Subject: Cover profile for flat copper busbars

Hello,

We build low-voltage cabinets for 400 V, 50 Hz. Between supports and terminals the copper bars lie bare, and our fitters want them guarded against fingers, tools and loose wire ends. We need an insulating cover profile, 100,000 pieces a year.

The bars are flat copper to EN 13601, 15 x 5 mm (250 A) and 12 x 5 mm, within 0.1 mm, with corners from sharp to 0.5 mm radius. One cover must suit both. The bars stand on edge, with a narrow edge facing the fitter, at 40 mm centres. Behind each bar 10 mm is free. Please leave at least 25 mm between covered neighbours for fingers.

The first bare stretch is 232 mm between supports. The end gaps may add up to 3 mm when cold. Other stretches, up to 1 m, will follow.

The bars are already fixed in their supports when the cover goes on. It must go on and come off by hand on a dead bar, without tools or loose fixings. A thumb push of 70 N should start it, and 120 N should be enough to remove it. Once on, it must hold against a 30 N tug at one end.

Along the covered length, neither the 12 mm test finger nor a 1.5 mm wire may reach the copper. The bar spacing and supports already provide the clearance and creepage, so the cover only has to guard against touch.

The bars run at up to 70 °C for years. The material must meet UL 94 V-0, in light grey RAL 7035.

Regards,
Cabinet engineering

# The design

## What the bar and the fitter ask for

The bar is fixed at both ends, so nothing can be slid over it. The cover has to open, pass a 5 mm thick bar and close again. The fitter reaches the front edge easily and the rear edge only with fingertips. The load cases are:

- **Fitting:** the cover opens to 5 mm for a few seconds, with at most 70 N from a thumb.
- **Service:** years at up to 70 °C. Warm plastic creeps, so the cover should not depend on a permanent grip.
- **Tug:** 30 N at one end must not free it.
- **Removal:** at most 120 N by hand.

## Closing round a bar that cannot be threaded

| Option | Result |
| --- | --- |
| Shrink sleeve | Must go over a bar end; the bars are already fixed. Out. |
| Two half shells | Two pieces to align, with a joint to close behind the bar. Out. |
| Plain U held by friction | At friction 0.3, a 30 N hold needs 50 N on each leg (2 x 50 x 0.3), for years in warm plastic. The rear edge also stays bare. Out. |
| C pressed over a broad face | The legs are only about 5.6 mm long. Lifting a 1.2 mm leg by 1 mm strains it 3 x 1.2 x 1 / (2 x 5.6²) = 5.7%. Out. |
| C pressed over the narrow edge | The legs run the full width of the bar and can bend gently. Chosen. |

The cover is therefore one flat C. A spine lies on the front edge, two legs run along the broad faces, and two lips close behind the rear edge. It holds by shape and does not clamp.

## Legs that open 2.1 mm each

The slit between the lips is 0.8 mm at rest. To pass 5 mm, each lip moves (5 - 0.8) / 2 = 2.1 mm. From the inside of the spine to the lip crest is 16.35 mm.

With a 1.2 mm leg and the spine taken as rigid, the root strain is 3 x 1.2 x 2.1 / (2 x 16.35²) = 1.4%. I allow 2% for a few seconds in rigid PVC. A 1.8 mm leg would reach 2.1%. The spine also bends a little, which lowers the real figure, but the tight inner corner raises it locally. That peak is not in the sum and has to be worked out against the 2% before the die is cut.

The spine is 1.8 mm thick, so most of the bending stays in the legs. Its inner corners, where the strain peaks, have a 0.7 mm radius. The outer corners have a 2.5 mm radius, and the wall round the bend stays at 1.2 mm or more.

Each leg leans in by 2 degrees. The cavity is 6.7 mm high at the spine and 5.6 mm just before the lips, so a centred bar has at least 0.3 mm free to each leg.

## A mouth that a thumb can start

At E = 3,000 MPa, each lip presses with at most 3 x 3,000 x 1.44 x 2.1 / 16.35³ = 6.2 N for each 10 mm of length. The mouth slopes turn the push into spreading force:

| Slope to the push | Push for each newton of spread, friction 0.3, legs not yet tilted |
| --- | --- |
| 45 degrees | 1.86 |
| 40 degrees | 1.52 |
| 35 degrees | 1.27, but the mouth is 0.5 mm longer and its tips more slender |

I take 40 degrees. That gives about 2 x 6.2 x 1.52 = 19 N for each 10 mm, or some 440 N for the whole length at once, before counting that the slopes grow steeper as the legs open. The cover must therefore be started at one end and worked along.

The rounded tips stand 6.5 mm apart, so a 5 mm bar finds the mouth and its corners land on the slopes. A 1 mm radius eases each slope into its crest, where the legs press hardest.

## Shoulders that hold, yet let go

Behind the bar, each lip has a flat shoulder that slopes 15 degrees toward the mouth. A leg bent fully open turns it about 11 degrees further (1.5 x 2.1 / 16.35 = 0.2 rad), to 26 degrees. The tangent of that is 0.49, above a friction of 0.3, so once the fitter spreads the legs, the shoulder helps to cam the lip open. A square shoulder would reach only 11 degrees (0.2) and would lock at that friction.

But both legs must be spread at one end; one alone does not free the cover. Fingers cannot do that behind the bar, so the shoulders must become steeper.

A 0.7 mm chamfer joins each leg to its shoulder, and the corners of a bar meet it first. A centred 15 mm bar has 0.5 mm of side play with sharp corners and 0.8 mm with 0.5 mm radii. The 12 mm bar has 3 mm more. It sits loosely, but with the bar centred each lip still reaches 2.1 mm behind it.

## Material and process for 23 km a year

100,000 pieces of 230 mm make 23 km of one section.

| Piece | Count | Material | Process |
| --- | --- | --- | --- |
| Cover | 1 | Rigid PVC, heat-modified, V-0 grade, RAL 7035 | Extruded to the finished section, sawn square |

Plain rigid PVC is good for about 60 °C, which is too low here. A heat-modified grade should bear about 90 °C; this is an estimate to be proved. A polycarbonate blend is the fallback.

Injection moulding loses. A 230 mm core with 0.5 degrees of draft tapers 2 mm a side, against 0.5 mm of play, and every longer piece would need a new mould. With extrusion, another length is only another saw stop.

Extrusion asks for one constant open section, rounded corners and symmetry against bowing. The slit must stay open so that the hot lips do not weld together. The lips are the awkward place: 3.6 mm from outer face to crest, against 1.2 mm in the legs. They cool last and need careful sizing and cooling.

The colour goes right through. Apart from the compound, nothing is bought in.

## Length between the supports

The cover is 230 mm long, which leaves 2 mm in the 232 mm stretch. For a 50 K rise it grows about 0.5 mm more than the copper, so it does not jam. At 1 m the difference is about 2.3 mm, and longer pieces are cut short accordingly.

## Fitting order

1. Isolate the bars and prove them dead.
2. Set one end of the mouth on the front edge of the bar.
3. Press that end home, then work along the spine.
4. See that both lips have closed along the whole length, and tug lightly.

To remove it, isolate again, pull one end of the spine forward until the lips let go, and peel. This needs steeper shoulders than the present 15 degrees.

## Check against the brief

| Target | Verdict |
| --- | --- |
| Fits 15 x 5 and 12 x 5 mm | 12 x 5 mm: met, with 3 mm more play. 15 x 5 mm: not yet shown; a sharp-cornered 15 mm bar at its upper limit keeps about 0.1 mm of play (0.5, less 0.25 for extrusion scatter, 0.1 for the bar's width and 0.05 for its thickness), but legs that close the slit by its own 0.25 mm scatter bring each chamfer 0.125 mm closer and use that up. The extruder's scatter has to be settled, or the side play enlarged, before the die is cut. In a cavity 0.3 mm shorter the bar would then interfere by about 0.3 mm and hold the lips slightly open. |
| 10 mm free behind the bar | Met: at nominal size the tips reach up to 8.1 mm behind a 12 mm bar, 5.1 mm behind a 15 mm bar. Shoulders 1.7 mm high at, say, 30 degrees would add 1.7 x (tan 30° - tan 15°) = 0.5 mm, which makes 8.6 mm behind the 12 mm bar. |
| 25 mm between covers | Met: the cover is 9.0 mm thick; at least 28 mm remains with both covers tilted on their bars. |
| End gaps up to 3 mm | Met: 2 mm, or 2.3 mm with the saw tolerance. |
| No tools or loose fixings | No loose fixings: met, one piece. No tools: missed for removal; behind the tips only 5 mm stays free on a 15 mm bar, and 2 mm at worst on a 12 mm bar, for fingertips to spread the legs, and a 12 mm finger does not go in. The shoulders must slope by more than 15 degrees, so that a pull on one end of the spine cams the lips open; the angle has to be worked out and tested against both the 30 N tug, which it weakens, and the 120 N limit. |
| Start with 70 N | To be tested; estimate 28 to 54 N. |
| Remove with 120 N | To be tested; the estimate of 57 to 92 N is for both legs spread, which fingers cannot do here. A pull on the spine with steeper shoulders has no estimate yet. |
| Hold a 30 N tug | To be tested; estimate 43 N at the lowest friction, on a 15 mm bar with 0.5 mm radii and with the 15 degree shoulders; steeper ones hold less. The looser 12 mm bar has no estimate yet. |
| 12 mm finger, 1.5 mm wire | Finger: met along the length. Wire: to be tested; the slit is 0.8 mm, but about 1.05 mm with its own scatter added, and a wire that is pushed can wedge the lips further apart. |
| 70 °C for years | To be tested on the chosen grade. |
| UL 94 V-0 | To be tested: the grade's certificate must cover 1.2 mm. |
| RAL 7035 | Specified for the pigment; a sample of the chosen grade has still to be compared with the colour card. |

The slit and both ends stay open. From a 15 mm bar to the plane of the tips is only 4.3 to 5.1 mm of air, depending on where the bar sits in its play, so the cover guards against touch and adds no rated clearance.

## Lips out of reach

The model that follows still has the 15 degree shoulders. That holds up release: no extrusion die should be cut before steeper ones are drawn, the strain peak at the leg roots is worked out and the play of the 15 mm bar is secured, and no series run before lengths from that die have passed the pull tests on both bars.

design.py (build123d, millimetres) builds the pieces and their assembly, and ends with product, the parts list, where each made piece names the folder of its shop programs. Its other words: bodies: what moves as one, the first standing still; order: each copy with the way it comes from, and how far; show: about six seconds of the product at work; stands: false if it is held, hung or bolted down; part_of: the larger machine; limbs: a latch, tab or flap that bends as part of its piece; yearly: how many are made in a year; spec: the ratings, loads, sizes and flows of such a product; tools: tool points with their payload.

FILE: design.py
"""Clip-on cover for flat busbars: one extruded profile of rigid PVC."""
from math import asin, cos, degrees, radians, tan

from build123d import *


BAR_WIDTH, BAR_THICKNESS = 15, 5  # flat copper bar to EN 13601, 12 x 5 fits as well
SIDE_PLAY = 0.9  # of the bar between spine and shoulders; with less, a tight bar with sharp corners jams
LENGTH = 230
HEIGHT = 9.2  # at the back of the spine, before its corners are rounded
SPINE = 1.8
LEG = 1.2
SLIT = 0.8  # between the lips at rest
CREST = 0.7  # width of a lip at the slit
CHAMFER = 0.7  # in the corner between a leg and its lip
LEAN = 2  # degrees that each leg leans in
RAKE = 15  # degrees that a lip's flat shoulder slopes toward the mouth; to peel the cover off by its spine it must be steeper
LEAD_IN = 40  # degrees between each slope of the mouth and the push, alike on both lips
INNER_RADIUS = 0.7
OUTER_RADIUS = 2.5
TIP_RADIUS = 0.6
CREST_RADIUS = 0.4
LEAD_IN_RADIUS = 1  # eases each slope into its crest, where the legs press hardest


def outside(x):
    """Height of a leg's outer face over the middle plane."""
    return HEIGHT / 2 + x * tan(radians(LEAN))


SHOULDER_X = -(SPINE + BAR_WIDTH + SIDE_PLAY)
SHOULDER_Z = outside(SHOULDER_X) - LEG - CHAMFER
CHAMFER_X = SHOULDER_X + CHAMFER
CREST_X = SHOULDER_X - (SHOULDER_Z - SLIT / 2) * tan(radians(RAKE))
SLOPE_X = CREST_X - CREST
TIP_X = SLOPE_X - (outside(SLOPE_X) - SLIT / 2) / (tan(radians(LEAD_IN)) + tan(radians(LEAN)))

# Corners of the section as (x, z, radius), from the back of the spine round the lip into the cavity.
UPPER_HALF = [
    (0, outside(0), OUTER_RADIUS),
    (TIP_X, outside(TIP_X), TIP_RADIUS),
    (SLOPE_X, SLIT / 2, LEAD_IN_RADIUS),
    (CREST_X, SLIT / 2, CREST_RADIUS),
    (SHOULDER_X, SHOULDER_Z, INNER_RADIUS),
    (CHAMFER_X, outside(CHAMFER_X) - LEG, INNER_RADIUS),
    (-SPINE, outside(-SPINE) - LEG, INNER_RADIUS),
]
SECTION = UPPER_HALF + [(x, -z, radius) for x, z, radius in reversed(UPPER_HALF)]

# Degrees that each leg bends out while the bar passes between the lips.
SPREAD = degrees(asin((BAR_THICKNESS - SLIT) / 2 / (-CREST_X - SPINE)))


def make_cover():
    with BuildPart() as cover:
        with BuildSketch(Plane.XZ) as section:
            Polygon(*[(x, z) for x, z, _ in SECTION], align=None)
            for x, z, radius in SECTION:
                fillet(section.vertices().sort_by_distance((x, z))[0], radius)
        extrude(amount=LENGTH, dir=(0, 1, 0))
    return cover.part


if __name__ == "__main__":
    on_lower_leg = Location((0, 0, HEIGHT / 2 * cos(radians(LEAN))), (0, -LEAN, 0))
    assembly = Compound(children=[
        on_lower_leg * make_cover(),  # Cover-1
    ])

product = {
    "name": "Busbar cover profile for 12 x 5 and 15 x 5 bars",
    "yearly": 100000,
    "part_of": "low-voltage busbar system",
    "stands": False,  # held in the hand while it is fitted, then it hangs on its bar
    "pieces": {"Cover": {"folder": "cover", "material": "PVC", "finish": "#d0d3d0 plastic"}},
    "bodies": {"cover": ["Cover-1"]},
    "limbs": [
        {"name": name, "of": "Cover-1", "box": [[TIP_X, -1, low], [-SPINE, LENGTH + 1, low + HEIGHT]],
         "at": [-SPINE, LENGTH / 2, side * (outside(-SPINE) - LEG / 2)], "axis": [0, side, 0], "range": [0, SPREAD]}
        for name, side, low in (("upper leg", 1, 0), ("lower leg", -1, -HEIGHT))
    ],
    "order": [{"put": ["Cover-1"]}],
    # The lips are wedged apart, ride over the bar and snap shut behind it
    "show": [
        {"move": {"upper leg": SPREAD, "lower leg": SPREAD}, "seconds": 2.5},
        {"move": {"upper leg": SPREAD, "lower leg": SPREAD}, "seconds": 2.5},
        {"move": {"upper leg": 0, "lower leg": 0}, "seconds": 0.5},
    ],
    "spec": {
        "size": [LENGTH, 22, 9], "grams": 102 * LENGTH / 1000,
        "mates": [["Cover-1", "bar 15x5"], ["Cover-1", "bar 12x5"]],
        # The shoulders resist a straight pull: both legs must be spread at one end, which fingers cannot do behind the bar; steeper shoulders are still to be drawn
        "swap": {"pull": [1, 0, 0], "grip": "Cover-1", "release": ["upper leg", "lower leg"], "live": False, "tools": False},
        "volts": 400, "amps": 250, "hz": 50, "ka": 10,
        "watts_lost": 0,  # the cover carries no current
    },
}
